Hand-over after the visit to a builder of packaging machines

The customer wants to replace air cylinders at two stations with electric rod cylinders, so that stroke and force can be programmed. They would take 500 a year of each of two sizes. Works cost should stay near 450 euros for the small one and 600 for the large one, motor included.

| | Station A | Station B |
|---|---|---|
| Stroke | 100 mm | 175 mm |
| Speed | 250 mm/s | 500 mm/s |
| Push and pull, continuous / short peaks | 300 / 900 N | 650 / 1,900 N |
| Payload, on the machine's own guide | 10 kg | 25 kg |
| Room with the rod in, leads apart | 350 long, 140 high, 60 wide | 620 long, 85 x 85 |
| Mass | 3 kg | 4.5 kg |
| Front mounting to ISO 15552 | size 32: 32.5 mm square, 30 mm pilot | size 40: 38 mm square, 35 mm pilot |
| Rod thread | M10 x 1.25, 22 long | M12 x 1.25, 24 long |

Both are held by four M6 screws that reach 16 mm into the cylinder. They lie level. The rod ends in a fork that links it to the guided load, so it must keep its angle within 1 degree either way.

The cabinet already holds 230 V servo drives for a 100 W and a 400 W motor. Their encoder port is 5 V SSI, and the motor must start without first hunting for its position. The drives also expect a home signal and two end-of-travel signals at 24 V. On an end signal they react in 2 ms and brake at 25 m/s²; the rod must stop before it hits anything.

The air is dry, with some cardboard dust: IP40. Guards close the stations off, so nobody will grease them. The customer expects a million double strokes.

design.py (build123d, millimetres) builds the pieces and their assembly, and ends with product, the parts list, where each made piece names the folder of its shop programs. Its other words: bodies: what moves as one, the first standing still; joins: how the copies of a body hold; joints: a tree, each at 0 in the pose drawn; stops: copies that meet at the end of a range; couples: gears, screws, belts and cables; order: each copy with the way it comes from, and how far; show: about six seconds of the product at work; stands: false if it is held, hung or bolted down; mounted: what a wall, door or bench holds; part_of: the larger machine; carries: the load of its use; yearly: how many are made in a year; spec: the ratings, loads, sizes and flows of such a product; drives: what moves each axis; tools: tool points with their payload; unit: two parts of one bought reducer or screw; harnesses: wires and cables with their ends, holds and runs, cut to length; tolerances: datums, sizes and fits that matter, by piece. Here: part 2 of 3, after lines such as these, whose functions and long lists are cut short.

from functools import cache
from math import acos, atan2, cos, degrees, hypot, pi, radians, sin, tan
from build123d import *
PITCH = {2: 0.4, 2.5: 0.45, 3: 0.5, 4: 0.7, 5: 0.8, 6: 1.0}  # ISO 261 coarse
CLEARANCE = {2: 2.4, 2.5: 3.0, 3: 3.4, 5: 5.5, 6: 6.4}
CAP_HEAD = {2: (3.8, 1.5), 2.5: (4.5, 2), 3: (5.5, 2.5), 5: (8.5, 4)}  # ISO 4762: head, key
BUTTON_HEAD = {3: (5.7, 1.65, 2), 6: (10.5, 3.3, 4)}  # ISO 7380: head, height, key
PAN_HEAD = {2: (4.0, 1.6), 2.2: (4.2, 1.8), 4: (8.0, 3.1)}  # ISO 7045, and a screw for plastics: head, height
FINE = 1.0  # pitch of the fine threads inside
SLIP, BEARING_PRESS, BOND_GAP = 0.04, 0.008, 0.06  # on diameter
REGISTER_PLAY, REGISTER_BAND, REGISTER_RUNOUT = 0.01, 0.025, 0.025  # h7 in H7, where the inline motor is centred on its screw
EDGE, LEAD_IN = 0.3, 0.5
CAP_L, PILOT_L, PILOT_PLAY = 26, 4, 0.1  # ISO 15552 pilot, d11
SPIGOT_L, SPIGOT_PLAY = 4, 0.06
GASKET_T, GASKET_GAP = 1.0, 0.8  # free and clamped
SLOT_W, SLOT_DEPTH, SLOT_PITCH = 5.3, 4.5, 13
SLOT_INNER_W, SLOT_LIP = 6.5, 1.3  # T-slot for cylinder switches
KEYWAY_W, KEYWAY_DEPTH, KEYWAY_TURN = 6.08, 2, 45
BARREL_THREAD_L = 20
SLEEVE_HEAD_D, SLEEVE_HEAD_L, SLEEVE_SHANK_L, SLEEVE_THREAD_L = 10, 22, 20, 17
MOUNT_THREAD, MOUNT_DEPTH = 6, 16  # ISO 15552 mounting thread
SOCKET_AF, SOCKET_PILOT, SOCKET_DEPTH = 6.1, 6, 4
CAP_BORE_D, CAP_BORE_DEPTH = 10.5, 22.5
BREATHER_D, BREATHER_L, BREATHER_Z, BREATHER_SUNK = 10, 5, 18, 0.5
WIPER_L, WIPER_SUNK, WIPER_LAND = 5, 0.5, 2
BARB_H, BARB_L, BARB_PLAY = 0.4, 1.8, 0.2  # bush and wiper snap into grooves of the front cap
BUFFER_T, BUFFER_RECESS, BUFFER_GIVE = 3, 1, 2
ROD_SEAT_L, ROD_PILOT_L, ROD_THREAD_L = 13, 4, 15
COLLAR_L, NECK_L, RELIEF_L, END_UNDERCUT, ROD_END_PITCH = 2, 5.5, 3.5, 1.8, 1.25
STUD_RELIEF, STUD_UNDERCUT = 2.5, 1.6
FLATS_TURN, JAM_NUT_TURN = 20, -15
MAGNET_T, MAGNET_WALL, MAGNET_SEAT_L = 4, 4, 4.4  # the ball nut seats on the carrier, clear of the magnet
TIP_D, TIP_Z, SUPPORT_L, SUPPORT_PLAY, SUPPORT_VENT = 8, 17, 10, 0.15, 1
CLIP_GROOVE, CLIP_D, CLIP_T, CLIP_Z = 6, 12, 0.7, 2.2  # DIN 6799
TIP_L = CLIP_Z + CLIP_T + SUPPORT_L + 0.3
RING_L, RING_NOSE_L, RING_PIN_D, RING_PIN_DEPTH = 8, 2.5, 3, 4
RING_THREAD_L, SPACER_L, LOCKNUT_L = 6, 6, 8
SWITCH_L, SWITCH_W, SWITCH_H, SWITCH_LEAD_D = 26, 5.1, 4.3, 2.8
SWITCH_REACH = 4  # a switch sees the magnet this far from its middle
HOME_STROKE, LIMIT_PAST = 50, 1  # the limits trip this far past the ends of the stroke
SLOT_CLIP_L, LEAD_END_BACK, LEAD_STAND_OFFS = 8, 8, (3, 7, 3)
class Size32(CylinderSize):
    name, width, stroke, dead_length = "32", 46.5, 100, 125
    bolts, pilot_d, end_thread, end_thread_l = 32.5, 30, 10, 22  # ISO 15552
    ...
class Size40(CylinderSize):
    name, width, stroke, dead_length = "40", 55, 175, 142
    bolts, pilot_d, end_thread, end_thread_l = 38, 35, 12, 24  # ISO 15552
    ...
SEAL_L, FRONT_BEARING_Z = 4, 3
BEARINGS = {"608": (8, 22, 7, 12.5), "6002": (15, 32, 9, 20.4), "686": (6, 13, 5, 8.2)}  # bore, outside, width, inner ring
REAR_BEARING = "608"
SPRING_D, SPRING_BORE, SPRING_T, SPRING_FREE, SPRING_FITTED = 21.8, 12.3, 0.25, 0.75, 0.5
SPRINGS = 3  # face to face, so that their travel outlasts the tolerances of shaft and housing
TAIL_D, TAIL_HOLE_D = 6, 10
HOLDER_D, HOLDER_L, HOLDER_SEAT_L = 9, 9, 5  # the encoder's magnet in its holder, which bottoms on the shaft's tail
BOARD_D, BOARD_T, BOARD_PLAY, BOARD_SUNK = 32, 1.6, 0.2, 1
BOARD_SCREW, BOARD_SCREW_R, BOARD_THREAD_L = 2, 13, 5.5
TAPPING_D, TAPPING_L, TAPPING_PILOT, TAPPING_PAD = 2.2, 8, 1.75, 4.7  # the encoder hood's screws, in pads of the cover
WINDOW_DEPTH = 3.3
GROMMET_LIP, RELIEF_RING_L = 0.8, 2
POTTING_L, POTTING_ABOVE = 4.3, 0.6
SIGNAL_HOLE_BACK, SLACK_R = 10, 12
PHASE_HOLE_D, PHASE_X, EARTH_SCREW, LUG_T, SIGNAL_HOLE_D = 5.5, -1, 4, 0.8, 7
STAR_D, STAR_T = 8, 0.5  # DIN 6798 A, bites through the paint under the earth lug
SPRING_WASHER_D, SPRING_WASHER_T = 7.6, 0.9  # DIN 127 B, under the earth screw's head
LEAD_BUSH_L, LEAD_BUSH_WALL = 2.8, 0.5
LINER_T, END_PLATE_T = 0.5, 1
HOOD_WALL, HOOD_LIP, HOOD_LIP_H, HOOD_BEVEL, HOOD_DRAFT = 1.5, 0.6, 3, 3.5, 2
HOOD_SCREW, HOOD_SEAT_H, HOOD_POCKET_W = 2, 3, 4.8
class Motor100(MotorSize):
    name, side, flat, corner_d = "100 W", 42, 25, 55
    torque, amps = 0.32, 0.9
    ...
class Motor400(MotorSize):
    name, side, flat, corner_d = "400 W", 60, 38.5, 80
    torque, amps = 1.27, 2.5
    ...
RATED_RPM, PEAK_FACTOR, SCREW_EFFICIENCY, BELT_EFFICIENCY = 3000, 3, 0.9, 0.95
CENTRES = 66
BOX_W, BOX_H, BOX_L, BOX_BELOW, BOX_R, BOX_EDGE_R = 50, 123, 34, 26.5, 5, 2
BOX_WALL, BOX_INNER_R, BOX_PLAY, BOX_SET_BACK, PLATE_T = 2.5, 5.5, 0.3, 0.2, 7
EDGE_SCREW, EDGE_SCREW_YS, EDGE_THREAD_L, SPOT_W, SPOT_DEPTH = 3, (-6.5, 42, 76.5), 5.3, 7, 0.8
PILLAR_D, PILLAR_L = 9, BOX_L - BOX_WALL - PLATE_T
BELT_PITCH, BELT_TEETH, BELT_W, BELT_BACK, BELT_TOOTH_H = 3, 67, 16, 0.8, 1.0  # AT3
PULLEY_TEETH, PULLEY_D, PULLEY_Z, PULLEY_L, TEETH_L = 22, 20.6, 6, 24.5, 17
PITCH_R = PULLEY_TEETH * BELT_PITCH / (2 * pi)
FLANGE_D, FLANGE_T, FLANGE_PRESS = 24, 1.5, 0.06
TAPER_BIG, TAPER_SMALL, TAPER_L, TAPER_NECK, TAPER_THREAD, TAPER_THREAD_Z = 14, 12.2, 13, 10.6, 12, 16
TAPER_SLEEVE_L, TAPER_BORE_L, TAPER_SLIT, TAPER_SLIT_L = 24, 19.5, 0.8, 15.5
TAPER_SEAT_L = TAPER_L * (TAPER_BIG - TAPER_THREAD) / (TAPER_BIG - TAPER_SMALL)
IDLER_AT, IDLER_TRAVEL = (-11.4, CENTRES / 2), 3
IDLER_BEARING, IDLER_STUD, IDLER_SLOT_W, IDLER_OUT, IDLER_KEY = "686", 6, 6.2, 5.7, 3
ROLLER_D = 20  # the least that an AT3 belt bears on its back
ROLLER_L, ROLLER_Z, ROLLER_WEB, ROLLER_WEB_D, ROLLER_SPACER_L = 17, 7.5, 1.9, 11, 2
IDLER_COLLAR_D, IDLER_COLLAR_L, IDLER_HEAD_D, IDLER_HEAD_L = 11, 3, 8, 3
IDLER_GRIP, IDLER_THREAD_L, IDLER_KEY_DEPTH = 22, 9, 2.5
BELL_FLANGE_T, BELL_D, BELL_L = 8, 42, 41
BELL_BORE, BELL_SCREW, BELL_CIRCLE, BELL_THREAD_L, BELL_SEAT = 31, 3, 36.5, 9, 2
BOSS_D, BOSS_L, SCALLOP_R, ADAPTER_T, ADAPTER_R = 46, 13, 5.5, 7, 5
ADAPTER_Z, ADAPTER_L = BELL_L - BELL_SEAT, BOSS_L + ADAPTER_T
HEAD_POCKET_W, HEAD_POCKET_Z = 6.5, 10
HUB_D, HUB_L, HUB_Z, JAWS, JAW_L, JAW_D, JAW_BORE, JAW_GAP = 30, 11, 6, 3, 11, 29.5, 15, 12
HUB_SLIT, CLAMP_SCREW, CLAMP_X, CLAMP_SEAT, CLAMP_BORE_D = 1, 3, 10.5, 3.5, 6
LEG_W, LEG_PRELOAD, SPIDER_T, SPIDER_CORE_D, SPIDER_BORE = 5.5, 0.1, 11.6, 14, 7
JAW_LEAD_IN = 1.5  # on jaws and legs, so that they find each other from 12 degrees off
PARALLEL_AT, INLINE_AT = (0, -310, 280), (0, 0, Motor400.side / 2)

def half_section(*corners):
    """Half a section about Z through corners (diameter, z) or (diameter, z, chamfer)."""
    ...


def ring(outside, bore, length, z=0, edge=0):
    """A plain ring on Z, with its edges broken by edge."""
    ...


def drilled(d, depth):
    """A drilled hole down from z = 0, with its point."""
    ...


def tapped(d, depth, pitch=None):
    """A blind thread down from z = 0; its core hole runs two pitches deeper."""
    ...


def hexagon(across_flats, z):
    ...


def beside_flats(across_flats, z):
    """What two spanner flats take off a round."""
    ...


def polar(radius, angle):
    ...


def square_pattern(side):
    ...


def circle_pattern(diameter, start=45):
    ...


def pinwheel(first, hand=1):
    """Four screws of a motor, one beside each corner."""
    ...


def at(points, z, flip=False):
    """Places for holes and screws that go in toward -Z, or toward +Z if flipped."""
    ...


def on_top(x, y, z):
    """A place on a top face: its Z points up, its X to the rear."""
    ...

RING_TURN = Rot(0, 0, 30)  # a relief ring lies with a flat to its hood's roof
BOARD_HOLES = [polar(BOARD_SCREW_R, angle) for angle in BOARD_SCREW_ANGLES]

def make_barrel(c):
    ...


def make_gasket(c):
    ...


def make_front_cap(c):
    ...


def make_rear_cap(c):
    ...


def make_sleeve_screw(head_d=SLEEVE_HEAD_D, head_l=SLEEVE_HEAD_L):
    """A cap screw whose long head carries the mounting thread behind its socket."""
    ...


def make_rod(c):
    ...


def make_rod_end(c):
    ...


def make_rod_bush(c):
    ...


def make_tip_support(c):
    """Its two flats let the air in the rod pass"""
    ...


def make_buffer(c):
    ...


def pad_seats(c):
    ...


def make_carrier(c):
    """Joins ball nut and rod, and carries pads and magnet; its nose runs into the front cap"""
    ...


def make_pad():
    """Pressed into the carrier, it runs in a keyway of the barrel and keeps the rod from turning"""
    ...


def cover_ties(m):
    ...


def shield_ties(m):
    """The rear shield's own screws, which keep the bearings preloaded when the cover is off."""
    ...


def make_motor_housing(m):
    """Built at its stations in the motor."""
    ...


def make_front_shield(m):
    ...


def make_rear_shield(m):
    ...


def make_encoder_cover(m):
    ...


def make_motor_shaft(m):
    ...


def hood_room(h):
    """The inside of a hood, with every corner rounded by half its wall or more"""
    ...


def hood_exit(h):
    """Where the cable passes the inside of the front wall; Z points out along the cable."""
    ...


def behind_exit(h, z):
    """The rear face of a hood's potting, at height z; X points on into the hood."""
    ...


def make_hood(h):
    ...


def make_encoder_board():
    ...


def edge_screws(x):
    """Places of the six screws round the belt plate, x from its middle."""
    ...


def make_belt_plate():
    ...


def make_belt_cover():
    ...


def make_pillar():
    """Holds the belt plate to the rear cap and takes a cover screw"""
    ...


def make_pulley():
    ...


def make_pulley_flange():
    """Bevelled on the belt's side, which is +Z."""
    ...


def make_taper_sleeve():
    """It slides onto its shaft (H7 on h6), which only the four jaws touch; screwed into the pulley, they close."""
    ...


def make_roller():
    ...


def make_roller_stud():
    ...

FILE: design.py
def make_roller_collar():
    with BuildPart() as collar:
        revolve(half_section(
            (IDLER_SLOT_W, 0), (IDLER_COLLAR_D, 0), (IDLER_COLLAR_D, IDLER_COLLAR_L - 1, EDGE), (IDLER_HEAD_D, IDLER_COLLAR_L - 1),
            (IDLER_HEAD_D, IDLER_COLLAR_L), (IDLER_SLOT_W, IDLER_COLLAR_L)), Axis.Z)
    return collar.part


def make_roller_spacer():
    return ring(IDLER_HEAD_D, IDLER_SLOT_W, ROLLER_SPACER_L)


# ---- Inline kit

def make_bell():
    c, recess, tube = Size40, PILOT_L + 0.5, BELL_D - REGISTER_PLAY
    screw_hole = tapped(BELL_SCREW, BELL_THREAD_L)
    with BuildPart() as bell:
        with BuildSketch():
            RectangleRounded(c.width, c.width, c.corner_r)
        extrude(amount=BELL_FLANGE_T)
        chamfer(bell.edges().filter_by(Plane.XY), EDGE)
        revolve(half_section((0, BELL_FLANGE_T), (tube, BELL_FLANGE_T), (tube, BELL_L, EDGE), (0, BELL_L)), Axis.Z)
        revolve(half_section(
            (0, 0), (c.pilot_d + 1, 0), (c.pilot_d, LEAD_IN), (c.pilot_d, recess), (BELL_BORE, recess),
            (BELL_BORE, BELL_L), (0, BELL_L)), Axis.Z, mode=Mode.SUBTRACT)
        with Locations(*square_pattern(c.bolts)):
            Hole(CLEARANCE[MOUNT_THREAD] / 2)
        with Locations(*at(circle_pattern(BELL_CIRCLE, 0), BELL_L)):
            add(screw_hole, mode=Mode.SUBTRACT)
    return bell.part


def make_motor_plate():
    m = Motor400
    recess, seat = ADAPTER_L - m.pilot_l - 0.5, m.pilot_d  # H7, for the h7 pilot of a 60 mm servo flange
    with BuildPart() as plate:
        with BuildSketch(Plane.XY.offset(BOSS_L)):
            RectangleRounded(m.side, m.side, ADAPTER_R)
        extrude(amount=ADAPTER_T)
        chamfer(plate.edges().filter_by(Plane.XY), EDGE)
        with BuildSketch():
            Circle(BOSS_D / 2)
            with Locations(*square_pattern(Size40.bolts)):  # scallops clear the key for the bell's screws
                Circle(SCALLOP_R, mode=Mode.SUBTRACT)
        extrude(amount=BOSS_L)
        revolve(half_section(
            (0, 0), (BELL_D + 2 * EDGE, 0), (BELL_D, EDGE), (BELL_D, BELL_SEAT), (BELL_BORE, BELL_SEAT), (BELL_BORE, recess), (seat, recess),
            (seat, ADAPTER_L - LEAD_IN), (seat + 1, ADAPTER_L), (0, ADAPTER_L)), Axis.Z, mode=Mode.SUBTRACT)
        with Locations(*circle_pattern(m.bolt_circle)):
            Hole(m.bolt / 2)
        with Locations(*circle_pattern(BELL_CIRCLE, 0)):
            Hole(CLEARANCE[BELL_SCREW] / 2)
        with BuildSketch(Plane.XY.offset(HEAD_POCKET_Z)):
            for turn in (0, 90):
                SlotCenterToCenter(BELL_CIRCLE, HEAD_POCKET_W, rotation=turn)
        extrude(amount=ADAPTER_L, mode=Mode.SUBTRACT)
    return plate.part


def jaw_outline():
    """Every other sector that the spider's six legs leave of the hub's face."""
    with BuildSketch() as sectors:
        Circle(JAW_D / 2)
        Circle(JAW_BORE / 2, mode=Mode.SUBTRACT)
        with PolarLocations(0, JAWS, 90):
            Rectangle(2 * HUB_D, LEG_W, mode=Mode.SUBTRACT)
    with BuildSketch() as jaws:
        with PolarLocations(0, JAWS):
            add(sectors.faces().sort_by(Axis.X)[0])
    return jaws.sketch


def make_hub(bore):
    with BuildPart() as hub:
        extrude(Pos(0, 0, HUB_L) * jaw_outline(), JAW_L)
        chamfer(hub.edges().group_by(Axis.Z)[-1], JAW_LEAD_IN)
        revolve(half_section((bore, 0, LEAD_IN), (HUB_D, 0, LEAD_IN), (HUB_D, HUB_L), (bore, HUB_L)), Axis.Z)
        with Locations(on_top(CLAMP_X, HUB_D / 2, HUB_L / 2)):
            CounterBoreHole(CLEARANCE[CLAMP_SCREW] / 2, CLAMP_BORE_D / 2, HUB_D / 2 - CLAMP_SEAT, HUB_D / 2)
            Hole(CLAMP_SCREW / 2)
        with BuildSketch():
            Rectangle(HUB_D, HUB_SLIT, align=(Align.MIN, Align.CENTER))
        extrude(amount=HUB_L, mode=Mode.SUBTRACT)
    return hub.part


def make_spider():
    """Its legs are crowned: at z = 0 they are wider than the gaps between the jaws."""
    side, half = LEG_W / 2, SPIDER_T / 2
    flank = [(side - JAW_LEAD_IN, -half), (side, JAW_LEAD_IN - half), (side + LEG_PRELOAD, 0), (side, half - JAW_LEAD_IN), (side - JAW_LEAD_IN, half)]
    with BuildPart() as spider:
        with BuildSketch(*[Plane.XZ.rotated((0, 0, k * 360 / JAWS)) for k in range(JAWS)]):
            Polygon(*flank, *[(-x, -z) for x, z in flank], align=None)
        extrude(amount=(HUB_D - 1) / 2, both=True)
        Cylinder(SPIDER_CORE_D / 2, SPIDER_T)
        Hole(SPIDER_BORE / 2)
    return spider.part


# ---- Thrust bearing's fittings

def make_bearing_ring(c):
    bore, nose, step = c.spacer_d + 1, c.bearing_d - 0.4, RING_L - RING_NOSE_L
    pin_hole = drilled(RING_PIN_D, RING_PIN_DEPTH)
    with BuildPart() as piece:
        revolve(half_section(
            (bore, 0), (c.ring_thread, 0), (c.ring_thread, step, 0.7), (nose, step), (nose, RING_L, EDGE),
            (c.shoulder_d, RING_L), (c.shoulder_d, RING_L - 1), (bore, RING_L - 1)), Axis.Z)
        with Locations(*at(circle_pattern(c.ring_pins), 0, flip=True)):
            add(pin_hole, mode=Mode.SUBTRACT)
    return piece.part


def make_spacer(c):
    return ring(c.spacer_d, c.journal_d + 0.1, SPACER_L, edge=EDGE)


def make_locknut(c):
    """Cut from hexagon bar; its round nose bears on the inner ring alone."""
    nose, corners = c.spacer_d - 0.2, 1.2 * c.spacer_d
    with BuildPart() as nut:
        extrude(hexagon(c.spacer_d, 0), LOCKNUT_L)
        revolve(half_section((c.journal_d, 0), (nose, 0), (nose, 1), (corners, 2), (corners, LOCKNUT_L - 1), (nose, LOCKNUT_L), (c.journal_d, LOCKNUT_L)), Axis.Z, mode=Mode.INTERSECT)
    return nut.part


# ---- Bought parts

def ball_track(c, z):
    """Place of a ball at station z on the right-hand helix; X points outward."""
    return Rot(0, 0, 360 * z / c.lead) * Pos(c.screw_d / 2 + 0.15, 0, z)


def make_ball_screw(c):
    """Built at its stations in the cylinder"""
    tip, start, shoulder = TIP_D - 0.1, TIP_Z + TIP_L, c.bearing_z - SPACER_L
    groove, thread_end, end = TIP_Z + CLIP_Z, c.bearing_z + c.bearing_w + LOCKNUT_L + 1, c.length + c.stub_out
    turn = Helix(c.lead, c.lead, ball_track(c, 0).position.X)
    with BuildPart() as track:
        with BuildSketch(Plane.XZ):
            with Locations((turn @ 0)):
                Circle(c.ball_d / 2 + 0.1)
        sweep(path=turn, is_frenet=True)
    with BuildPart() as screw:
        revolve(half_section(
            (0, TIP_Z), (tip, TIP_Z, LEAD_IN), (tip, groove), (CLIP_GROOVE, groove), (CLIP_GROOVE, groove + CLIP_T + 0.05),
            (tip, groove + CLIP_T + 0.05), (tip, start), (c.screw_d, start, LEAD_IN), (c.screw_d, shoulder), (c.journal_d, shoulder),
            (c.journal_d, thread_end, LEAD_IN), (c.stub_d, thread_end), (c.stub_d, end, LEAD_IN), (0, end)), Axis.Z)
        extrude(hexagon(c.stub_key, end), -1.5 * c.stub_key, mode=Mode.SUBTRACT)  # a key holds the screw while its locknut is tightened
        turns = range(int(start + c.ball_d) // c.lead + 1, int(shoulder - c.ball_d) // c.lead)
        with Locations(*[Pos(0, 0, (k + 0.125) * c.lead) * Rot(0, 0, 45) for k in turns]):
            add(track.part, mode=Mode.SUBTRACT, clean=False)
    return screw.part


def make_ball_nut(c):
    """With three loaded turns of balls, greased for life; the returns are left out"""
    bore, per_turn = c.screw_d + 0.6, 10
    with BuildPart() as nut:
        revolve(half_section((bore, -c.nut_nose_l), (c.nose_thread, -c.nut_nose_l, 0.7), (c.nose_thread, 0), (c.nut_d, 0), (c.nut_d, c.nut_l, LEAD_IN), (bore, c.nut_l)), Axis.Z)
        extrude(beside_flats(c.nut_d - 2.5, 2), 8, mode=Mode.SUBTRACT)
        first = c.nut_z + (c.nut_l - 3 * c.lead) / 2 + c.lead / 20
        with Locations(*[Pos(0, 0, -c.nut_z) * ball_track(c, first + k * c.lead / per_turn) for k in range(3 * per_turn)]):
            Sphere(c.ball_d / 2)
    return nut.part


def make_thrust_inner(c):
    """Inner ring of the double-row bearing, with its two raceways."""
    pitch_r, ball_r = (c.journal_d + c.bearing_d) / 4, (c.bearing_d - c.journal_d) / 7.5
    blank = ring(c.spacer_d + 1, c.journal_d, c.bearing_w, edge=EDGE)
    with BuildPart() as inner:
        add(blank)
        with Locations((0, 0, 0.3 * c.bearing_w), (0, 0, 0.7 * c.bearing_w)):
            Torus(pitch_r, ball_r + 0.05, mode=Mode.SUBTRACT)
    return inner.part


def make_thrust_outer(c):
    """Outer ring of the double-row bearing, with its balls."""
    pitch_r, ball_r = (c.journal_d + c.bearing_d) / 4, (c.bearing_d - c.journal_d) / 7.5
    blank = ring(c.bearing_d, 4 * pitch_r - c.spacer_d - 1, c.bearing_w, edge=EDGE)
    with BuildPart() as outer:
        add(blank)
        with Locations((0, 0, 0.3 * c.bearing_w), (0, 0, 0.7 * c.bearing_w)), PolarLocations(pitch_r, 9, 20):
            Sphere(ball_r)
    return outer.part


@cache
def make_inner_ring(size):
    bore, _, width, land = BEARINGS[size]
    return ring(land, bore, width, edge=0.2)


@cache
def make_outer_ring(size):
    _, outside, width, land = BEARINGS[size]
    return ring(outside, land + 0.6, width, edge=EDGE)


def make_magnet(c):
    return ring(c.carrier_d, c.magnet_bore, MAGNET_T, edge=EDGE)


def make_lip_seal(outside, shaft, length, barbed=False):
    """Rod wiper or shaft seal; the lip points to -Z and is narrower than what it runs on."""
    with BuildPart() as seal:
        revolve(half_section(
            (shaft - 0.3, 0), (shaft + 1.4, 0), (shaft + 3.4, length / 2), (outside - 2, length / 2), (outside - 2, 0),
            (outside + 0.1, 0), (outside + 0.1, length, EDGE), (shaft + 1, length), (shaft + 1, length / 2)), Axis.Z)
        if barbed:
            revolve(half_section((outside, length / 2), (outside + 2 * BARB_H, length / 2), (outside, length / 2 + BARB_L)), Axis.Z)
    return seal.part


@cache
def make_breather():
    with BuildPart() as plug:
        revolve(half_section((0, 0), (BREATHER_D, 0, LEAD_IN), (BREATHER_D, -BREATHER_L, LEAD_IN), (6, -BREATHER_L), (6, -2.5), (0, -2.5)), Axis.Z)
        Box(1.2, BREATHER_D, 2, rotation=(0, 0, 30), mode=Mode.SUBTRACT)
    return plug.part


@cache
def make_circlip():
    blank = ring(CLIP_D, CLIP_GROOVE, CLIP_T)
    with BuildPart() as clip:
        add(blank)
        Box(CLIP_D, 0.85 * CLIP_GROOVE, 4 * CLIP_T, align=(Align.MIN, Align.CENTER, Align.CENTER), mode=Mode.SUBTRACT)
    return clip.part


def make_retaining_ring(m):
    lug_r = m.clip_groove / 2 - m.clip_w + 0.2
    with BuildPart() as clip:
        with BuildSketch():
            Circle(m.clip_groove / 2)
            with Locations((0.6, 0)):
                Circle(m.clip_groove / 2 - m.clip_w + 0.6, mode=Mode.SUBTRACT)
            with PolarLocations(lug_r, 2, -22, 88):
                Circle(1.9)
                Circle(1, mode=Mode.SUBTRACT)
            Polygon((0, 0), polar(m.clip_groove, -13), polar(m.clip_groove, 13), align=None, mode=Mode.SUBTRACT)
        extrude(amount=m.clip_t)
    return clip.part


@cache
def make_switch():
    """Drop-in cylinder switch; it stands on the slot's floor, its lead toward +X."""
    with BuildPart() as switch:
        with BuildSketch():
            RectangleRounded(SWITCH_L, SWITCH_W, 1)
        extrude(amount=SWITCH_H)
        chamfer(switch.edges().group_by(Axis.Z)[0], LEAD_IN)
        extrude(Pos(3 - SWITCH_L / 2, 0) * hexagon(1.5, SWITCH_H), -1.5, mode=Mode.SUBTRACT)
    return switch.part


@cache
def make_slot_clip():
    """Snaps under the slot's lips, over a switch's lead."""
    nose, barb, under_lip = SWITCH_W / 2, SLOT_W / 2 + BARB_H, SLOT_DEPTH - SLOT_LIP - 0.1
    with BuildPart() as clip:
        with BuildSketch(Plane.YZ):
            Polygon((-nose, 0), (nose, 0), (barb, under_lip), (-barb, under_lip), align=None)
            with Locations((0, SWITCH_H / 2)):
                RectangleRounded(SLOT_W, SWITCH_H, 0.8)
                Circle(SWITCH_LEAD_D / 2 - 0.1, mode=Mode.SUBTRACT)
            Rectangle(0.7 * SWITCH_LEAD_D, SWITCH_H, mode=Mode.SUBTRACT)
        extrude(amount=SLOT_CLIP_L / 2, both=True)
    return clip.part


def stator_slots(m, inset=0):
    """The twelve slots between parallel teeth."""
    with BuildSketch() as slots:
        Circle(m.coil_d / 2 - inset)
        Circle(m.rotor_d / 2 + 1.5 + inset, mode=Mode.SUBTRACT)
        with PolarLocations(0, 6, angular_range=180):
            Rectangle(m.stator_d, m.rotor_d / 7 + 2 * inset, mode=Mode.SUBTRACT)
    return slots.sketch


def make_stator(m):
    """A stack of insulated 0.35 mm electrical steel, drawn as one solid"""
    blank = ring(m.stator_d - BOND_GAP, m.rotor_d + 1, m.stack_l, edge=EDGE)
    with BuildPart() as core:
        add(blank)
        extrude(stator_slots(m), m.stack_l, mode=Mode.SUBTRACT)
        with BuildSketch():  # slot openings part the tooth tips, so that the magnets' flux runs through the coils
            with PolarLocations(m.rotor_d / 2, 12, 15):
                Rectangle(4, m.slot_opening)
        extrude(amount=m.stack_l, mode=Mode.SUBTRACT)
    return core.part


def make_insulator(m):
    """Slot liners and end plates, between the winding and the iron."""
    plates = [ring(m.coil_d + 1, m.rotor_d + 2, END_PLATE_T, z) for z in (-END_PLATE_T, m.stack_l)]
    with BuildPart() as insulator:
        extrude(stator_slots(m), m.stack_l)
        add(plates)
        extrude(stator_slots(m, LINER_T), 2 * m.stack_l, both=True, mode=Mode.SUBTRACT)
    return insulator.part


def make_winding(m):
    heads = [ring(m.coil_d, m.rotor_d + 3, m.coil_l - END_PLATE_T, z, edge=0.2) for z in (-m.coil_l, m.stack_l + END_PLATE_T)]
    with BuildPart() as winding:
        extrude(Pos(0, 0, -END_PLATE_T) * stator_slots(m, LINER_T), m.stack_l + 2 * END_PLATE_T)
        add(heads)
    return winding.part


def make_rotor(m):
    blank = ring(m.rotor_d, m.rotor_bore, m.stack_l, edge=EDGE)
    with BuildPart() as rotor:
        add(blank)
        with BuildSketch():  # gaps between the ten magnets
            with PolarLocations(m.rotor_d / 2, 10, 18):
                Rectangle(3, 0.8)
        extrude(amount=m.stack_l, mode=Mode.SUBTRACT)
    return rotor.part


@cache
def make_disc_spring():
    """At its free height; the rim, at z = 0, presses on the bearing's outer ring."""
    with BuildPart() as spring:
        revolve(half_section((SPRING_D, 0), (SPRING_D, SPRING_T), (SPRING_BORE, SPRING_FREE), (SPRING_BORE, SPRING_FREE - SPRING_T)), Axis.Z)
    return spring.part


@cache
def make_encoder_magnet():
    """Its holder slips onto the shaft's tail and is bonded, so that no fitting force reaches magnet or bearings."""
    with BuildPart() as holder:
        revolve(half_section(
            (TAIL_D, 0, EDGE), (HOLDER_D, 0), (HOLDER_D, HOLDER_L, EDGE), (TAIL_D, HOLDER_L), (TAIL_D, HOLDER_L - 0.1), (0, HOLDER_L - 0.1),
            (0, HOLDER_SEAT_L), (TAIL_D, HOLDER_SEAT_L)), Axis.Z)
    return holder.part


@cache
def make_spring_washer():
    blank = ring(SPRING_WASHER_D, EARTH_SCREW + 0.1, SPRING_WASHER_T)
    with BuildPart() as washer:
        add(blank)
        Box(SPRING_WASHER_D, 0.4, 4 * SPRING_WASHER_T, align=(Align.MIN, Align.CENTER, Align.CENTER), mode=Mode.SUBTRACT)
    return washer.part


@cache
def make_star_washer():
    blank = ring(STAR_D, EARTH_SCREW + 0.3, STAR_T)
    with BuildPart() as washer:
        add(blank)
        with PolarLocations(STAR_D / 2, 9):
            Box(1.4, 0.4, 4 * STAR_T, mode=Mode.SUBTRACT)
    return washer.part


def make_grommet(h):
    bore, waist, flange, outer = h.cable_d - 0.2, h.hole_d + 0.2, h.hole_d + 1, HOOD_WALL + 0.1
    with BuildPart() as grommet:
        revolve(half_section(
            (bore, -GROMMET_LIP), (flange, -GROMMET_LIP), (flange, 0), (waist, 0), (waist, outer), (flange, outer),
            (flange, outer + GROMMET_LIP, LEAD_IN), (bore, outer + GROMMET_LIP)), Axis.Z)
    return grommet.part


def make_relief_ring(h):
    """Crimped to a hexagon on the jacket, behind the grommet."""
    with BuildPart() as ferrule:
        extrude(hexagon(h.ring_af, -GROMMET_LIP), -RELIEF_RING_L)
        Hole((h.cable_d - 0.3) / 2)
    return ferrule.part


def make_potting(h):
    """Epoxy between a hood's front wall and its dams: it locks the relief ring against pull, push and twist"""
    room, embedded = hood_room(h), [make_grommet(h), RING_TURN * make_relief_ring(h)]
    with BuildPart() as potting:
        with Locations(behind_exit(h, POTTING_ABOVE)):
            Box(h.length, 2 * h.width, h.height, align=(Align.MAX, Align.CENTER, Align.MIN))
        add(room, mode=Mode.INTERSECT)
        with Locations(hood_exit(h)):
            add(embedded, mode=Mode.SUBTRACT)
            Hole(h.cable_d / 2, 2 * POTTING_L)
    return potting.part


@cache
def make_lead_bush(hole_d):
    """Lines a hole that leads pass; its flange lies on z = 0."""
    bore, flange = hole_d - 2 * LEAD_BUSH_WALL, hole_d + 2 * LEAD_BUSH_WALL
    with BuildPart() as bush:
        revolve(half_section((bore, -LEAD_BUSH_L), (hole_d + 0.2, -LEAD_BUSH_L, EDGE), (hole_d + 0.2, 0), (flange, 0), (flange, LEAD_BUSH_WALL), (bore, LEAD_BUSH_WALL, EDGE)), Axis.Z)
    return bush.part


def belt_path(offset=0):
    """The belt's pitch line, or a line offset outside it: up the far side, and down over the roller."""
    r, bend = PITCH_R + offset, (ROLLER_D + PULLEY_D) / 2 + BELT_BACK - PITCH_R - offset
    x, y = IDLER_AT
    leave = degrees(atan2(y, x) + acos((r + bend) / hypot(x, y)))
    low, high, roller = Vector(0, 0), Vector(0, CENTRES), Vector(x, y)
    with BuildLine() as path:
        Line((r, 0), (r, CENTRES))
        top = ThreePointArc((r, CENTRES), (0, CENTRES + r), high + polar(r, -leave))
        down = Line(top @ 1, roller - polar(bend, -leave))
        dent = ThreePointArc(down @ 1, roller + (bend, 0), roller - polar(bend, leave))
        back = Line(dent @ 1, low + polar(r, leave))
        ThreePointArc(back @ 1, (0, -r), (r, 0))
    return path.wire()


def make_belt():
    land = PULLEY_D / 2 - PITCH_R
    pitch_line, back, inside = belt_path(), belt_path(land + BELT_BACK), belt_path(land)
    teeth = [Plane(pitch_line @ (k / BELT_TEETH), pitch_line % (k / BELT_TEETH), (0, 0, 1)).location for k in range(BELT_TEETH)]
    with BuildPart() as belt:
        with BuildSketch():
            make_face(back.edges())
            make_face(inside.edges(), mode=Mode.SUBTRACT)
            with Locations(*teeth):
                Polygon((-1, 0), (1, 0), (0.7, BELT_TOOTH_H - land), (-0.7, BELT_TOOTH_H - land), align=None)
        extrude(amount=BELT_W)
    return belt.part


def screw_shank(d, length):
    return (0, -length), (d, -length, 0.12 * d), (d, 0)


@cache
def make_cap_screw(d, length):
    head, key = CAP_HEAD[d]
    with BuildPart() as screw:
        revolve(half_section(*screw_shank(d, length), (head, 0), (head, d, 0.1 * d), (0, d)), Axis.Z)
        extrude(hexagon(key, d), -0.55 * d, mode=Mode.SUBTRACT)
    return screw.part


def domed_screw(d, length, head, height, rim, crown):
    with BuildPart() as screw:
        revolve(half_section(*screw_shank(d, length), (0, 0)), Axis.Z)
        with BuildSketch(Plane.XZ):
            with BuildLine():
                Polyline((crown / 2, height), (0, height), (0, 0), (head / 2, 0), (head / 2, rim))
                RadiusArc((crown / 2, height), (head / 2, rim), 0.55 * head)
            make_face()
        revolve(axis=Axis.Z)
    return screw.part


@cache
def make_button_screw(d, length):
    head, height, key = BUTTON_HEAD[d]
    blank = domed_screw(d, length, head, height, 0.15 * height, 1.25 * key)
    with BuildPart() as screw:
        add(blank)
        extrude(hexagon(key, height), -0.6 * height, mode=Mode.SUBTRACT)
    return screw.part


@cache
def make_pan_screw(d, length):
    head, height = PAN_HEAD[d]
    blank = domed_screw(d, length, head, height, 0.45 * height, 0.6 * head)
    with BuildPart() as screw:
        add(blank)
        with BuildSketch(Plane.XY.offset(height)):
            Rectangle(d, d / 4)
            Rectangle(d / 4, d)
        extrude(amount=-0.6 * height, mode=Mode.SUBTRACT)
    return screw.part


def make_nut(d, across_flats, height):
    face, corners, bevel = across_flats - 0.4, 1.16 * across_flats, 0.06 * across_flats
    with BuildPart() as nut:
        extrude(hexagon(across_flats, 0), height)
        revolve(half_section((d, 0, EDGE), (face, 0), (corners, bevel), (corners, height - bevel), (face, height), (d, height, EDGE)), Axis.Z, mode=Mode.INTERSECT)
    return nut.part


# ---- Places

PARALLEL = Plane(PARALLEL_AT, x_dir=(0, 1, 0), z_dir=(1, 0, 0)).location
INLINE = Plane(INLINE_AT, x_dir=(0, 1, 0), z_dir=(1, 0, 0)).location
BELT_KIT = PARALLEL * Pos(0, 0, Size32.length)
INLINE_KIT = INLINE * Pos(0, 0, Size40.length)
SMALL_MOTOR = BELT_KIT * Pos(0, CENTRES) * Rot(0, 180, 0)
LARGE_MOTOR = INLINE_KIT * Pos(0, 0, ADAPTER_Z + ADAPTER_L)
TENSIONER = BELT_KIT * Pos(*IDLER_AT)
PULLEYS = [BELT_KIT * Pos(0, y, PULLEY_Z) for y in (0, CENTRES)]
FLANGE_SEATS = [Pos(0, 0, 0), Pos(0, 0, TEETH_L + 2 * FLANGE_T) * Rot(180, 0, 0)]
ROLLER_BEARINGS = [TENSIONER * Pos(0, 0, z) for z in (PLATE_T + IDLER_COLLAR_L, IDLER_GRIP - BEARINGS[IDLER_BEARING][2])]
HUBS = [INLINE_KIT * Pos(0, 0, HUB_Z), INLINE_KIT * Pos(0, 0, HUB_Z + 2 * HUB_L + JAW_GAP) * Rot(0, 180, 0)]
CYLINDERS = {Size32: PARALLEL, Size40: INLINE}
MOTORS = {Motor100: SMALL_MOTOR, Motor400: LARGE_MOTOR}


def station(unit, z):
    """A place on the axis of a cylinder or motor."""
    return {**CYLINDERS, **MOTORS}[unit] * Pos(0, 0, z)


def carrier_place(c):
    return station(c, c.carrier_z) * Rot(0, 0, KEYWAY_TURN)


def gasket_places(c):
    middle = CAP_L + GASKET_GAP / 2
    return [station(c, z - GASKET_T / 2) for z in (middle, c.length - middle)]


def buffer_places(c):
    return [station(c, c.buffer_z), station(c, c.ring_z - BUFFER_T)]


def sleeve_screw_places(c):
    holes = square_pattern(c.bolts)
    return [CYLINDERS[c] * p for p in at(holes, CAP_BORE_DEPTH, flip=True) + at(holes, c.length - CAP_BORE_DEPTH)]


def jam_nut_place(c):
    """Free on its thread as delivered; it is tightened against the machine's clevis."""
    return station(c, c.jam_back - c.rod_out - c.end_l) * Rot(0, 0, JAM_NUT_TURN)


def in_far_slot(c, slot, z):
    """A place on the floor of the far side's upper (1) or lower (-1) slot."""
    return CYLINDERS[c] * Plane((c.width / 2 - SLOT_DEPTH, slot * SLOT_PITCH / 2, z), (0, 0, 1), (1, 0, 0)).location


def switch_places(c):
    """Front limit, home and rear limit; a limit stays tripped all the way to its buffer"""
    magnet, beyond = c.nut_z - MAGNET_SEAT_L + MAGNET_T / 2 - c.stroke_start, SWITCH_REACH + LIMIT_PAST
    return [in_far_slot(c, 1, magnet - c.stroke - beyond), in_far_slot(c, -1, magnet - HOME_STROKE), in_far_slot(c, -1, magnet + beyond)]


def slot_clip_places(c):
    return [in_far_slot(c, 1, c.nut_z - back) for back in (c.stroke / 2, 0)]


def spring_places(m):
    return [station(m, m.spring_z + (i + 0.5) * SPRING_FITTED) * Rot(180 * i, 0, 0) * Pos(0, 0, -SPRING_FREE / 2) for i in range(SPRINGS)]


def hood_place(m, h):
    return MOTORS[m] * on_top(0, m.side / 2, h.z)


def hood_screw_places(m, h):
    return [hood_place(m, h) * Pos(h.screw_x, side * h.screw_y, HOOD_SEAT_H) for side in (-1, 1)]


def motor_places(m, points, z, flip=False):
    return [MOTORS[m] * p for p in at(points, z, flip)]


def shield_screw_places(m):
    return motor_places(m, pinwheel(m.tie_at), WINDOW_DEPTH, flip=True) + motor_places(m, shield_ties(m), m.cover_z - m.shield_sunk)


def tie_screw_places(m):
    return motor_places(m, cover_ties(m), m.length - m.cover_notch)


def motor_screw_places(m):
    return motor_places(m, circle_pattern(m.bolt_circle), m.flange_t + m.foot_t)


def earth_place(m):
    return MOTORS[m] * on_top(m.earth_x, m.side / 2, m.earth_z)


def grommet_place(m, h):
    return hood_place(m, h) * hood_exit(h)


if __name__ == "__main__":
    assembly = Compound(children=[
        station(Size32, 0) * make_front_cap(Size32),  # Front cap 32-1
        station(Size32, Size32.barrel_z) * make_barrel(Size32),  # Barrel 32-1
        station(Size32, Size32.length - CAP_L) * make_rear_cap(Size32),  # Rear cap 32-1
        *[place * make_gasket(Size32) for place in gasket_places(Size32)],  # Gasket 32
        *[place * make_buffer(Size32) for place in buffer_places(Size32)],  # Buffer 32
        station(Size32, WIPER_SUNK - Size32.nose_l) * make_lip_seal(Size32.wiper_d, Size32.rod_d, WIPER_L, barbed=True),  # Wiper 32-1
        station(Size32, Size32.bush_z) * make_rod_bush(Size32),  # Rod bush 32-1
        station(Size32, -Size32.rod_out) * make_rod(Size32),  # Rod 32-1
        station(Size32, -Size32.rod_out) * Rot(0, 0, FLATS_TURN) * make_rod_end(Size32),  # Rod end 32-1
        jam_nut_place(Size32) * make_nut(Size32.end_thread, Size32.jam_af, Size32.jam_t),  # Jam nut 32-1
        carrier_place(Size32) * make_carrier(Size32),  # Carrier 32-1

        station(Size32, Size32.nut_z - MAGNET_SEAT_L) * make_magnet(Size32),  # Magnet 32-1
        station(Size32, Size32.nut_z) * make_ball_nut(Size32),  # Ball nut 32-1
        station(Size32, 0) * make_ball_screw(Size32),  # Ball screw 32-1
        station(Size32, TIP_Z + TIP_L - SUPPORT_L) * make_tip_support(Size32),  # Tip support 32-1
        station(Size32, Size32.bearing_z - SPACER_L) * make_spacer(Size32),  # Spacer 32-1
        station(Size32, Size32.bearing_z) * make_thrust_inner(Size32),  # Thrust bearing inner 32-1
        station(Size32, Size32.bearing_z) * make_thrust_outer(Size32),  # Thrust bearing outer 32-1
        station(Size32, Size32.ring_z) * make_bearing_ring(Size32),  # Bearing ring 32-1
        station(Size32, Size32.bearing_z + Size32.bearing_w) * make_locknut(Size32),  # Locknut 32-1

        station(Size40, 0) * make_front_cap(Size40),  # Front cap 40-1
        station(Size40, Size40.barrel_z) * make_barrel(Size40),  # Barrel 40-1
        station(Size40, Size40.length - CAP_L) * make_rear_cap(Size40),  # Rear cap 40-1
        *[place * make_gasket(Size40) for place in gasket_places(Size40)],  # Gasket 40
        *[place * make_buffer(Size40) for place in buffer_places(Size40)],  # Buffer 40
        station(Size40, WIPER_SUNK - Size40.nose_l) * make_lip_seal(Size40.wiper_d, Size40.rod_d, WIPER_L, barbed=True),  # Wiper 40-1
        station(Size40, Size40.bush_z) * make_rod_bush(Size40),  # Rod bush 40-1
        station(Size40, -Size40.rod_out) * make_rod(Size40),  # Rod 40-1
        station(Size40, -Size40.rod_out) * Rot(0, 0, FLATS_TURN) * make_rod_end(Size40),  # Rod end 40-1
        jam_nut_place(Size40) * make_nut(Size40.end_thread, Size40.jam_af, Size40.jam_t),  # Jam nut 40-1
        carrier_place(Size40) * make_carrier(Size40),  # Carrier 40-1
        station(Size40, Size40.nut_z - MAGNET_SEAT_L) * make_magnet(Size40),  # Magnet 40-1
        station(Size40, Size40.nut_z) * make_ball_nut(Size40),  # Ball nut 40-1
        station(Size40, 0) * make_ball_screw(Size40),  # Ball screw 40-1
        station(Size40, TIP_Z + TIP_L - SUPPORT_L) * make_tip_support(Size40),  # Tip support 40-1
        station(Size40, Size40.bearing_z - SPACER_L) * make_spacer(Size40),  # Spacer 40-1
        station(Size40, Size40.bearing_z) * make_thrust_inner(Size40),  # Thrust bearing inner 40-1
        station(Size40, Size40.bearing_z) * make_thrust_outer(Size40),  # Thrust bearing outer 40-1
        station(Size40, Size40.ring_z) * make_bearing_ring(Size40),  # Bearing ring 40-1
        station(Size40, Size40.bearing_z + Size40.bearing_w) * make_locknut(Size40),  # Locknut 40-1

        *[place * make_sleeve_screw() for c in CYLINDERS for place in sleeve_screw_places(c)],  # Sleeve screw
        *[carrier_place(c) * seat * make_pad() for c in CYLINDERS for seat in pad_seats(c)],  # Guide pad
        *[station(c, TIP_Z + CLIP_Z) * make_circlip() for c in CYLINDERS],  # Circlip
        *[CYLINDERS[c] * on_top(0, c.width / 2 - BREATHER_SUNK, BREATHER_Z) * make_breather() for c in CYLINDERS],  # Breather
        *[place * make_switch() for c in CYLINDERS for place in switch_places(c)],  # Cylinder switch
        *[place * make_slot_clip() for c in CYLINDERS for place in slot_clip_places(c)],  # Slot clip

        station(Motor100, 0) * make_front_shield(Motor100),  # Front shield 100 W-1
        station(Motor100, 0) * make_motor_housing(Motor100),  # Motor housing 100 W-1
        station(Motor100, Motor100.shield_z) * make_rear_shield(Motor100),  # Rear shield 100 W-1
        station(Motor100, Motor100.cover_z) * make_encoder_cover(Motor100),  # Encoder cover 100 W-1
        station(Motor100, 0) * make_motor_shaft(Motor100),  # Motor shaft 100 W-1
        station(Motor100, Motor100.stack_z) * make_stator(Motor100),  # Stator 100 W-1
        station(Motor100, Motor100.stack_z) * make_insulator(Motor100),  # Insulator 100 W-1
        station(Motor100, Motor100.stack_z) * make_winding(Motor100),  # Winding 100 W-1
        station(Motor100, Motor100.stack_z) * make_rotor(Motor100),  # Rotor 100 W-1
        station(Motor100, -Motor100.pilot_l) * make_lip_seal(Motor100.seal_d, BEARINGS[Motor100.bearing][0], SEAL_L),  # Shaft seal 100 W-1
        station(Motor100, FRONT_BEARING_Z) * make_inner_ring(Motor100.bearing),  # Front bearing inner 100 W-1
        station(Motor100, FRONT_BEARING_Z) * make_outer_ring(Motor100.bearing),  # Front bearing outer 100 W-1
        station(Motor100, Motor100.collar_z + 0.05) * make_retaining_ring(Motor100),  # Bearing circlip 100 W-1
        hood_place(Motor100, Motor100.power_hood) * make_hood(Motor100.power_hood),  # Power hood 100 W-1
        hood_place(Motor100, Motor100.encoder_hood) * make_hood(Motor100.encoder_hood),  # Encoder hood 100 W-1
        hood_place(Motor100, Motor100.power_hood) * make_potting(Motor100.power_hood),  # Power potting 100 W-1
        hood_place(Motor100, Motor100.encoder_hood) * make_potting(Motor100.encoder_hood),  # Encoder potting 100 W-1
        *[place * make_cap_screw(Motor100.tie, Motor100.tie_l) for place in shield_screw_places(Motor100)],  # Shield screw 100 W
        *[place * make_cap_screw(Motor100.tie, Motor100.cover_tie_l) for place in tie_screw_places(Motor100)],  # Tie screw 100 W
        *[place * make_cap_screw(Motor100.bolt, Motor100.bolt_l) for place in motor_screw_places(Motor100)],  # Motor screw 100 W

        station(Motor400, 0) * make_front_shield(Motor400),  # Front shield 400 W-1
        station(Motor400, 0) * make_motor_housing(Motor400),  # Motor housing 400 W-1
        station(Motor400, Motor400.shield_z) * make_rear_shield(Motor400),  # Rear shield 400 W-1
        station(Motor400, Motor400.cover_z) * make_encoder_cover(Motor400),  # Encoder cover 400 W-1
        station(Motor400, 0) * make_motor_shaft(Motor400),  # Motor shaft 400 W-1
        station(Motor400, Motor400.stack_z) * make_stator(Motor400),  # Stator 400 W-1
        station(Motor400, Motor400.stack_z) * make_insulator(Motor400),  # Insulator 400 W-1
        station(Motor400, Motor400.stack_z) * make_winding(Motor400),  # Winding 400 W-1
        station(Motor400, Motor400.stack_z) * make_rotor(Motor400),  # Rotor 400 W-1
        station(Motor400, -Motor400.pilot_l) * make_lip_seal(Motor400.seal_d, BEARINGS[Motor400.bearing][0], SEAL_L),  # Shaft seal 400 W-1
        station(Motor400, FRONT_BEARING_Z) * make_inner_ring(Motor400.bearing),  # Front bearing inner 400 W-1
        station(Motor400, FRONT_BEARING_Z) * make_outer_ring(Motor400.bearing),  # Front bearing outer 400 W-1
        station(Motor400, Motor400.collar_z + 0.05) * make_retaining_ring(Motor400),  # Bearing circlip 400 W-1
        hood_place(Motor400, Motor400.power_hood) * make_hood(Motor400.power_hood),  # Power hood 400 W-1
        hood_place(Motor400, Motor400.encoder_hood) * make_hood(Motor400.encoder_hood),  # Encoder hood 400 W-1
        hood_place(Motor400, Motor400.power_hood) * make_potting(Motor400.power_hood),  # Power potting 400 W-1
        hood_place(Motor400, Motor400.encoder_hood) * make_potting(Motor400.encoder_hood),  # Encoder potting 400 W-1
        *[place * make_cap_screw(Motor400.tie, Motor400.tie_l) for place in shield_screw_places(Motor400)],  # Shield screw 400 W
        *[place * make_cap_screw(Motor400.tie, Motor400.cover_tie_l) for place in tie_screw_places(Motor400)],  # Tie screw 400 W
        *[place * make_cap_screw(Motor400.bolt, Motor400.bolt_l) for place in motor_screw_places(Motor400)],  # Motor screw 400 W

        *[station(m, m.rear_bearing_z) * make_inner_ring(REAR_BEARING) for m in MOTORS],  # Rear bearing inner
        *[station(m, m.rear_bearing_z) * make_outer_ring(REAR_BEARING) for m in MOTORS],  # Rear bearing outer
        *[place * make_disc_spring() for m in MOTORS for place in spring_places(m)],  # Disc spring
        *[station(m, m.tail_end - HOLDER_SEAT_L) * make_encoder_magnet() for m in MOTORS],  # Encoder magnet
        *[station(m, m.board_z) * make_encoder_board() for m in MOTORS],  # Encoder board
        *[place * make_cap_screw(BOARD_SCREW, 6) for m in MOTORS for place in motor_places(m, BOARD_HOLES, m.board_z + BOARD_T)],  # Board screw
        *[earth_place(m) * make_star_washer() for m in MOTORS],  # Earth washer
        *[earth_place(m) * Pos(0, 0, STAR_T + LUG_T) * make_spring_washer() for m in MOTORS],  # Earth spring washer
        *[earth_place(m) * Pos(0, 0, STAR_T + LUG_T + SPRING_WASHER_T) * make_pan_screw(EARTH_SCREW, 6) for m in MOTORS],  # Earth screw
        *[place * make_pan_screw(HOOD_SCREW, 6) for m in MOTORS for place in hood_screw_places(m, m.power_hood)],  # Hood screw
        *[place * make_pan_screw(TAPPING_D, TAPPING_L) for m in MOTORS for place in hood_screw_places(m, m.encoder_hood)],  # Encoder hood screw
        *[grommet_place(m, m.power_hood) * make_grommet(m.power_hood) for m in MOTORS],  # Power grommet
        *[grommet_place(m, m.encoder_hood) * make_grommet(m.encoder_hood) for m in MOTORS],  # Encoder grommet
        *[grommet_place(m, m.power_hood) * RING_TURN * make_relief_ring(m.power_hood) for m in MOTORS],  # Power relief ring
        *[grommet_place(m, m.encoder_hood) * RING_TURN * make_relief_ring(m.encoder_hood) for m in MOTORS],  # Encoder relief ring
        *[MOTORS[m] * on_top(PHASE_X, m.side / 2, m.phase_z) * make_lead_bush(PHASE_HOLE_D) for m in MOTORS],  # Phase grommet
        *[MOTORS[m] * on_top(0, m.side / 2, m.length - SIGNAL_HOLE_BACK) * make_lead_bush(SIGNAL_HOLE_D) for m in MOTORS],  # Signal grommet

        BELT_KIT * make_belt_plate(),  # Belt plate-1
        BELT_KIT * make_belt_cover(),  # Belt cover-1
        *[BELT_KIT * place * make_pillar() for place in at(square_pattern(Size32.bolts), PLATE_T)],  # Pillar
        *[BELT_KIT * place * make_button_screw(MOUNT_THREAD, 16) for place in at(square_pattern(Size32.bolts), BOX_L)],  # Cover screw
        *[BELT_KIT * place * make_button_screw(EDGE_SCREW, 6) for place in edge_screws(BOX_W / 2 - SPOT_DEPTH)],  # Edge screw
        *[place * make_pulley() for place in PULLEYS],  # Pulley
        *[place * seat * make_pulley_flange() for place in PULLEYS for seat in FLANGE_SEATS],  # Pulley flange
        *[place * make_taper_sleeve() for place in PULLEYS],  # Taper sleeve
        BELT_KIT * Pos(0, 0, PULLEY_Z + FLANGE_T + (TEETH_L - BELT_W) / 2) * make_belt(),  # Belt-1
        TENSIONER * Pos(0, 0, ROLLER_Z) * make_roller(),  # Roller-1
        TENSIONER * make_roller_stud(),  # Roller stud-1
        TENSIONER * Pos(0, 0, PLATE_T) * make_roller_collar(),  # Roller collar-1
        TENSIONER * Pos(0, 0, ROLLER_Z + (ROLLER_L - ROLLER_SPACER_L) / 2) * make_roller_spacer(),  # Roller spacer-1
        *[place * make_inner_ring(IDLER_BEARING) for place in ROLLER_BEARINGS],  # Roller bearing inner
        *[place * make_outer_ring(IDLER_BEARING) for place in ROLLER_BEARINGS],  # Roller bearing outer
        TENSIONER * Rot(180, 0, 0) * make_nut(IDLER_STUD, 10, 5.2),  # Roller nut-1

        INLINE_KIT * make_bell(),  # Bell-1
        INLINE_KIT * Pos(0, 0, ADAPTER_Z) * make_motor_plate(),  # Motor plate-1
        *[INLINE_KIT * place * make_button_screw(MOUNT_THREAD, 20) for place in at(square_pattern(Size40.bolts), BELL_FLANGE_T)],  # Bell screw
        *[INLINE_KIT * place * make_cap_screw(BELL_SCREW, 16) for place in at(circle_pattern(BELL_CIRCLE, 0), ADAPTER_Z + HEAD_POCKET_Z)],  # Plate screw
        HUBS[0] * make_hub(Size40.stub_d),  # Spindle hub-1
        HUBS[1] * make_hub(Motor400.shaft_d),  # Motor hub-1
        *[place * on_top(CLAMP_X, CLAMP_SEAT, HUB_L / 2) * make_cap_screw(CLAMP_SCREW, 12) for place in HUBS],  # Clamp screw
        INLINE_KIT * Pos(0, 0, HUB_Z + HUB_L + JAW_GAP / 2) * make_spider(),  # Spider-1
    ])


# ---- Parts list

ALUMINIUM, PROFILE, STAINLESS, STEEL, ACETAL = "aluminium 6061-T6", "aluminium 6063-T6", "stainless steel 303", "free-cutting steel 11SMnPb30", "acetal (POM)"
BRIGHT, BLACK, ZINC = "aluminium", "#1c1d20 paint", "zinc steel"


def made(material, finish, *names, size=""):
    full = [f"{name} {size}".strip() for name in names]
    return {name: {"folder": name.lower().replace(" ", "_"), "material": material, "finish": finish} for name in full}


def bought(what, finish, grams, material="steel", **more):
    return {"bought": what, "finish": finish, "material": material, "grams": grams, **more}


def thread(male, d, pitch, start, end):
    return [{"male": male, "d": d, "pitch": pitch, "from": [0, 0, start], "to": [0, 0, end]}]


SLEEVE_SHANK = thread(True, MOUNT_THREAD, PITCH[MOUNT_THREAD], -SLEEVE_SHANK_L, SLEEVE_THREAD_L - SLEEVE_SHANK_L)
CLAMP_THREAD = [{"male": False, "d": CLAMP_SCREW, "pitch": PITCH[CLAMP_SCREW], "from": [CLAMP_X, -HUB_SLIT / 2, HUB_L / 2], "to": [CLAMP_X, -CLAMP_X, HUB_L / 2]}]


def sleeve_threads(head_l):
    return SLEEVE_SHANK + thread(False, MOUNT_THREAD, PITCH[MOUNT_THREAD], head_l - SOCKET_DEPTH, head_l - MOUNT_DEPTH)


def cylinder_pieces(c, screw_g, nut_g, bearing_g):
    n, locknut_z, mouth = c.name, c.bearing_z + c.bearing_w, BUFFER_RECESS - SPIGOT_L
    ball_screw = f"rolled ball screw {c.screw_d}x{c.lead} class 7 with threaded-nose nut, ends machined"
    bearing = f"double-row angular contact ball bearing {c.journal_d}x{c.bearing_d}x{c.bearing_w}"
    pieces = {
        **made(PROFILE, BRIGHT, "Barrel", size=n),
        **made(ALUMINIUM, BRIGHT, "Front cap", "Rear cap", "Carrier", size=n),
        **made("stainless steel 304", "stainless steel", "Rod", size=n),
        **made(STAINLESS, "stainless steel", "Rod end", size=n),
        **made(STEEL, "blackened steel", "Bearing ring", "Spacer", "Locknut", size=n),
        **made(ACETAL, "white plastic", "Rod bush", "Tip support", size=n),
        **made("rubber NBR", "black rubber", "Gasket", "Buffer", size=n),
        f"Wiper {n}": bought(f"snap-in rod wiper {c.rod_d}x{c.wiper_d}x{WIPER_L}, polyurethane", "#4a5258 rubber", 2, "TPU"),
        f"Jam nut {n}": bought(f"piston rod nut DIN 439 M{c.end_thread}x{ROD_END_PITCH}", "chrome", c.end_thread - 2, threads=thread(False, c.end_thread, ROD_END_PITCH, 0, c.jam_t)),
        f"Magnet {n}": bought(f"bonded ferrite ring magnet {c.carrier_d}x{c.magnet_bore}x{MAGNET_T}", "dark grey plastic", 6, "ferrite"),
        f"Ball screw {n}": bought(ball_screw, "steel", screw_g, threads=thread(True, c.journal_d, FINE, locknut_z - 1, locknut_z + LOCKNUT_L + 1)),
        f"Ball nut {n}": bought(ball_screw, "steel", nut_g, threads=thread(True, c.nose_thread, c.nose_pitch, -c.nut_nose_l, 0)),
        f"Thrust bearing inner {n}": bought(bearing, "steel", 0.3 * bearing_g),
        f"Thrust bearing outer {n}": bought(bearing, "steel", 0.7 * bearing_g),
    }
    planned = {
        "Barrel": [{"male": False, "d": MOUNT_THREAD, "pitch": PITCH[MOUNT_THREAD], "from": [x, y, z], "to": [x, y, z + way * BARREL_THREAD_L]}
                   for x, y in square_pattern(c.bolts) for z, way in ((0, 1), (c.barrel_l, -1))],
        "Rear cap": thread(False, c.ring_thread, FINE, mouth, mouth + RING_THREAD_L),
        "Bearing ring": thread(True, c.ring_thread, FINE, 0, RING_L - RING_NOSE_L),
        "Carrier": thread(False, c.rod_d, FINE, 0, ROD_SEAT_L - ROD_PILOT_L + 1) + thread(False, c.nose_thread, c.nose_pitch, c.carrier_l, c.carrier_l - c.nut_nose_l - 1),
        "Rod": thread(True, c.rod_d, FINE, c.rod_l - ROD_THREAD_L, c.rod_l - ROD_PILOT_L) + thread(False, c.stud_thread, FINE, 0, c.rod_tap_l),
        "Rod end": thread(True, c.stud_thread, FINE, STUD_RELIEF, c.stud_l) + thread(True, c.end_thread, ROD_END_PITCH, -c.end_l, -COLLAR_L - NECK_L - RELIEF_L),
    }
    for name, threads in planned.items():
        pieces[f"{name} {n}"]["threads"] = threads
    return pieces


def motor_pieces(m, stator_g, winding_g, rotor_g):
    n, kit = m.name, f"frameless servo motor {m.stator_d}x{m.stack_l}, 220 V {m.name} {m.amps} A, {m.torque} Nm at {RATED_RPM} rpm"
    return {
        **made(ALUMINIUM, BRIGHT, "Front shield", size=n),
        **made(PROFILE, BRIGHT, "Rear shield", size=n),
        **made(PROFILE, BLACK, "Motor housing", size=n),
        **made("steel C45", "steel", "Motor shaft", size=n),
        **made("PBT-GF30 V0", "black plastic", "Power hood", "Encoder hood", "Encoder cover", size=n),
        **{f"{kind} potting {n}": bought("non-sag epoxy potting resin, V0, 130 C", "black plastic", 1, "epoxy resin") for kind in ("Power", "Encoder")},
        f"Stator {n}": bought(kit, "steel", stator_g),
        f"Insulator {n}": bought(kit, "white plastic", 0.04 * stator_g, "PBT-GF30"),
        f"Winding {n}": bought(kit, "copper", winding_g, "copper"),
        f"Rotor {n}": bought(kit, "nickel", rotor_g),
        f"Shaft seal {n}": bought(f"shaft seal {BEARINGS[m.bearing][0]}x{m.seal_d}x{SEAL_L}", "black rubber", 2, "rubber NBR"),
        f"Front bearing inner {n}": {"bought": f"BEARING {m.bearing}"},
        f"Front bearing outer {n}": {"bought": f"BEARING {m.bearing}"},
        f"Bearing circlip {n}": bought(f"circlip DIN 472 {BEARINGS[m.bearing][1]}x{m.clip_t}", "blackened steel", 1.5, "spring steel", flexible=True),
        f"Shield screw {n}": {"bought": f"ISO4762 M{m.tie}x{m.tie_l}", "finish": ZINC},
        f"Tie screw {n}": {"bought": f"ISO4762 M{m.tie}x{m.cover_tie_l}", "finish": "blackened steel"},
        f"Motor screw {n}": {"bought": f"ISO4762 M{m.bolt}x{m.bolt_l}", "finish": ZINC},
    }


PIECES = {
    **cylinder_pieces(Size32, 178, 92, 24), **cylinder_pieces(Size40, 435, 205, 54),
    **motor_pieces(Motor100, 105, 85, 34), **motor_pieces(Motor400, 255, 270, 110),
    **made("bolt steel 23MnB4", ZINC, "Sleeve screw"),  # class 10.9: its shank also carries the screw in its head
    **made(STEEL, ZINC, "Pillar"),
    **made(STEEL, "blackened steel", "Roller stud", "Roller collar", "Roller spacer"),
    **made(ACETAL, "white plastic", "Guide pad"),
    **made(ALUMINIUM, BRIGHT, "Belt plate", "Belt cover", "Bell", "Motor plate", "Pulley", "Pulley flange"),
    **made(STAINLESS, "stainless steel", "Taper sleeve", "Roller"),
    **made("FR4", "green plastic", "Encoder board"),
    "Spindle hub": bought(f"clamp hub of a size 14 servo jaw coupling, bore {Size40.stub_d}", BRIGHT, 23, "aluminium", threads=CLAMP_THREAD),
    "Motor hub": bought(f"clamp hub of a size 14 servo jaw coupling, bore {Motor400.shaft_d}", BRIGHT, 20, "aluminium", threads=CLAMP_THREAD),
    "Spider": bought("spider of a size 14 servo jaw coupling, polyurethane 98 Shore A, 12.5 Nm", "red plastic", 5, "TPU"),
    "Belt": bought("toothed belt 16 AT3 201, polyurethane with steel cords", "black rubber", 7, "TPU"),
    "Breather": bought("sintered breather plug M10x1, nickel plated", "nickel", 2, "bronze", threads=thread(True, BREATHER_D, FINE, 0, -BREATHER_L)),
    "Cylinder switch": bought("magnetic cylinder switch PNP 24 V 0.1 A, with T-slot clip", "black plastic", 3, "PA6"),
    "Slot clip": bought("cable clip for the T-slot", "black rubber", 0.1, "TPE"),
    "Disc spring": bought("bearing preload disc spring 21.8x12.3x0.25", "blackened steel", 0.5, "spring steel", flexible=True),
    "Encoder magnet": bought("diametric encoder magnet 6x2.5 N35SH, 150 C, in an aluminium holder for a 6 mm shaft", BRIGHT, 1.5, "aluminium"),
    "Power grommet": bought("cable grommet for 6 mm", "black rubber", 0.2, "rubber NBR"),
    "Encoder grommet": bought("cable grommet for 5 mm", "black rubber", 0.2, "rubber NBR"),
    "Power relief ring": bought("hexagon crimp ring for 6 mm cable", "brass", 0.7, "brass"),
    "Encoder relief ring": bought("hexagon crimp ring for 5 mm cable", "brass", 0.6, "brass"),
    "Phase grommet": bought("open grommet for a 5.5 mm hole", "black rubber", 0.1, "silicone"),
    "Signal grommet": bought("open grommet for a 7 mm hole", "black rubber", 0.1, "silicone"),
    "Earth washer": bought("toothed lock washer DIN 6798 A 4.3", ZINC, 0.1, "spring steel"),
    "Earth spring washer": bought("split lock washer DIN 127 B 4", ZINC, 0.2, "spring steel"),
    "Circlip": {"bought": "DIN6799 6"},
    "Rear bearing inner": {"bought": f"BEARING {REAR_BEARING}"},
    "Rear bearing outer": {"bought": f"BEARING {REAR_BEARING}"},
    "Roller bearing inner": {"bought": f"BEARING {IDLER_BEARING}"},
    "Roller bearing outer": {"bought": f"BEARING {IDLER_BEARING}"},
    "Roller nut": {"bought": "ISO4032 M6", "finish": "blackened steel"},
    "Clamp screw": {"bought": "ISO4762 M3x12", "finish": "blackened steel"},
    **{name: {"bought": size, "finish": ZINC} for name, size in {
        "Board screw": "ISO4762 M2x6", "Earth screw": "ISO7045 M4x6", "Hood screw": "ISO7045 M2x6", "Encoder hood screw": f"TAPPING {TAPPING_D}x{TAPPING_L}",
        "Cover screw": "ISO7380 M6x16", "Edge screw": "ISO7380 M3x6", "Bell screw": "ISO7380 M6x20", "Plate screw": "ISO4762 M3x16"}.items()},
}
PIECES["Sleeve screw"]["threads"] = sleeve_threads(SLEEVE_HEAD_L)
PIECES["Pillar"]["threads"] = sleeve_threads(PILLAR_L)
PIECES["Roller stud"]["threads"] = thread(True, IDLER_STUD, PITCH[IDLER_STUD], -IDLER_OUT, IDLER_THREAD_L - IDLER_OUT)
PIECES["Pulley"]["threads"] = thread(False, TAPER_THREAD, FINE, TAPER_SEAT_L, PULLEY_L)
PIECES["Taper sleeve"]["threads"] = thread(True, TAPER_THREAD, FINE, TAPER_THREAD_Z, TAPER_SLEEVE_L)


# ---- Motion, joins and order; k is 1 for the parallel actuator and 2 for the inline one

FRONT, REAR, ABOVE, BELOW, FAR, NEAR = [-1, 0, 0], [1, 0, 0], [0, 0, 1], [0, 0, -1], [0, 1, 0], [0, -1, 0]


def own(unit, *names):
    """The one copy that a cylinder or motor has of each of these pieces."""
    return [f"{name} {unit.name}-1" for name in names]


def batch(name, count, k=1):
    """The k-th set of count copies."""
    return [f"{name}-{(k - 1) * count + i + 1}" for i in range(count)]


def point(place, x=0, y=0, z=0):
    return [round(v, 2) for v in (place * Pos(x, y, z)).position]


def way(place, x=0, y=0, z=0):
    return [round(v, 4) for v in (place * Pos(x, y, z)).position - place.position]


def put(copies, side=None, travel=40):
    copies = [copies] if isinstance(copies, str) else copies
    return {"put": copies, "from": side, "travel": travel} if side else {"put": copies}


def rod_body(c, k):
    return own(c, "Rod", "Rod end", "Jam nut", "Carrier", "Magnet", "Ball nut") + batch("Guide pad", 4, k)


def screw_body(c, k):
    return own(c, "Ball screw", "Spacer", "Thrust bearing inner", "Locknut") + [f"Circlip-{k}"]


def rotor_body(m, k):
    return own(m, "Motor shaft", "Rotor", "Front bearing inner") + [f"Rear bearing inner-{k}", f"Encoder magnet-{k}"]


def pulley_set(k):
    return [f"Pulley-{k}", f"Taper sleeve-{k}", *batch("Pulley flange", 2, k)]
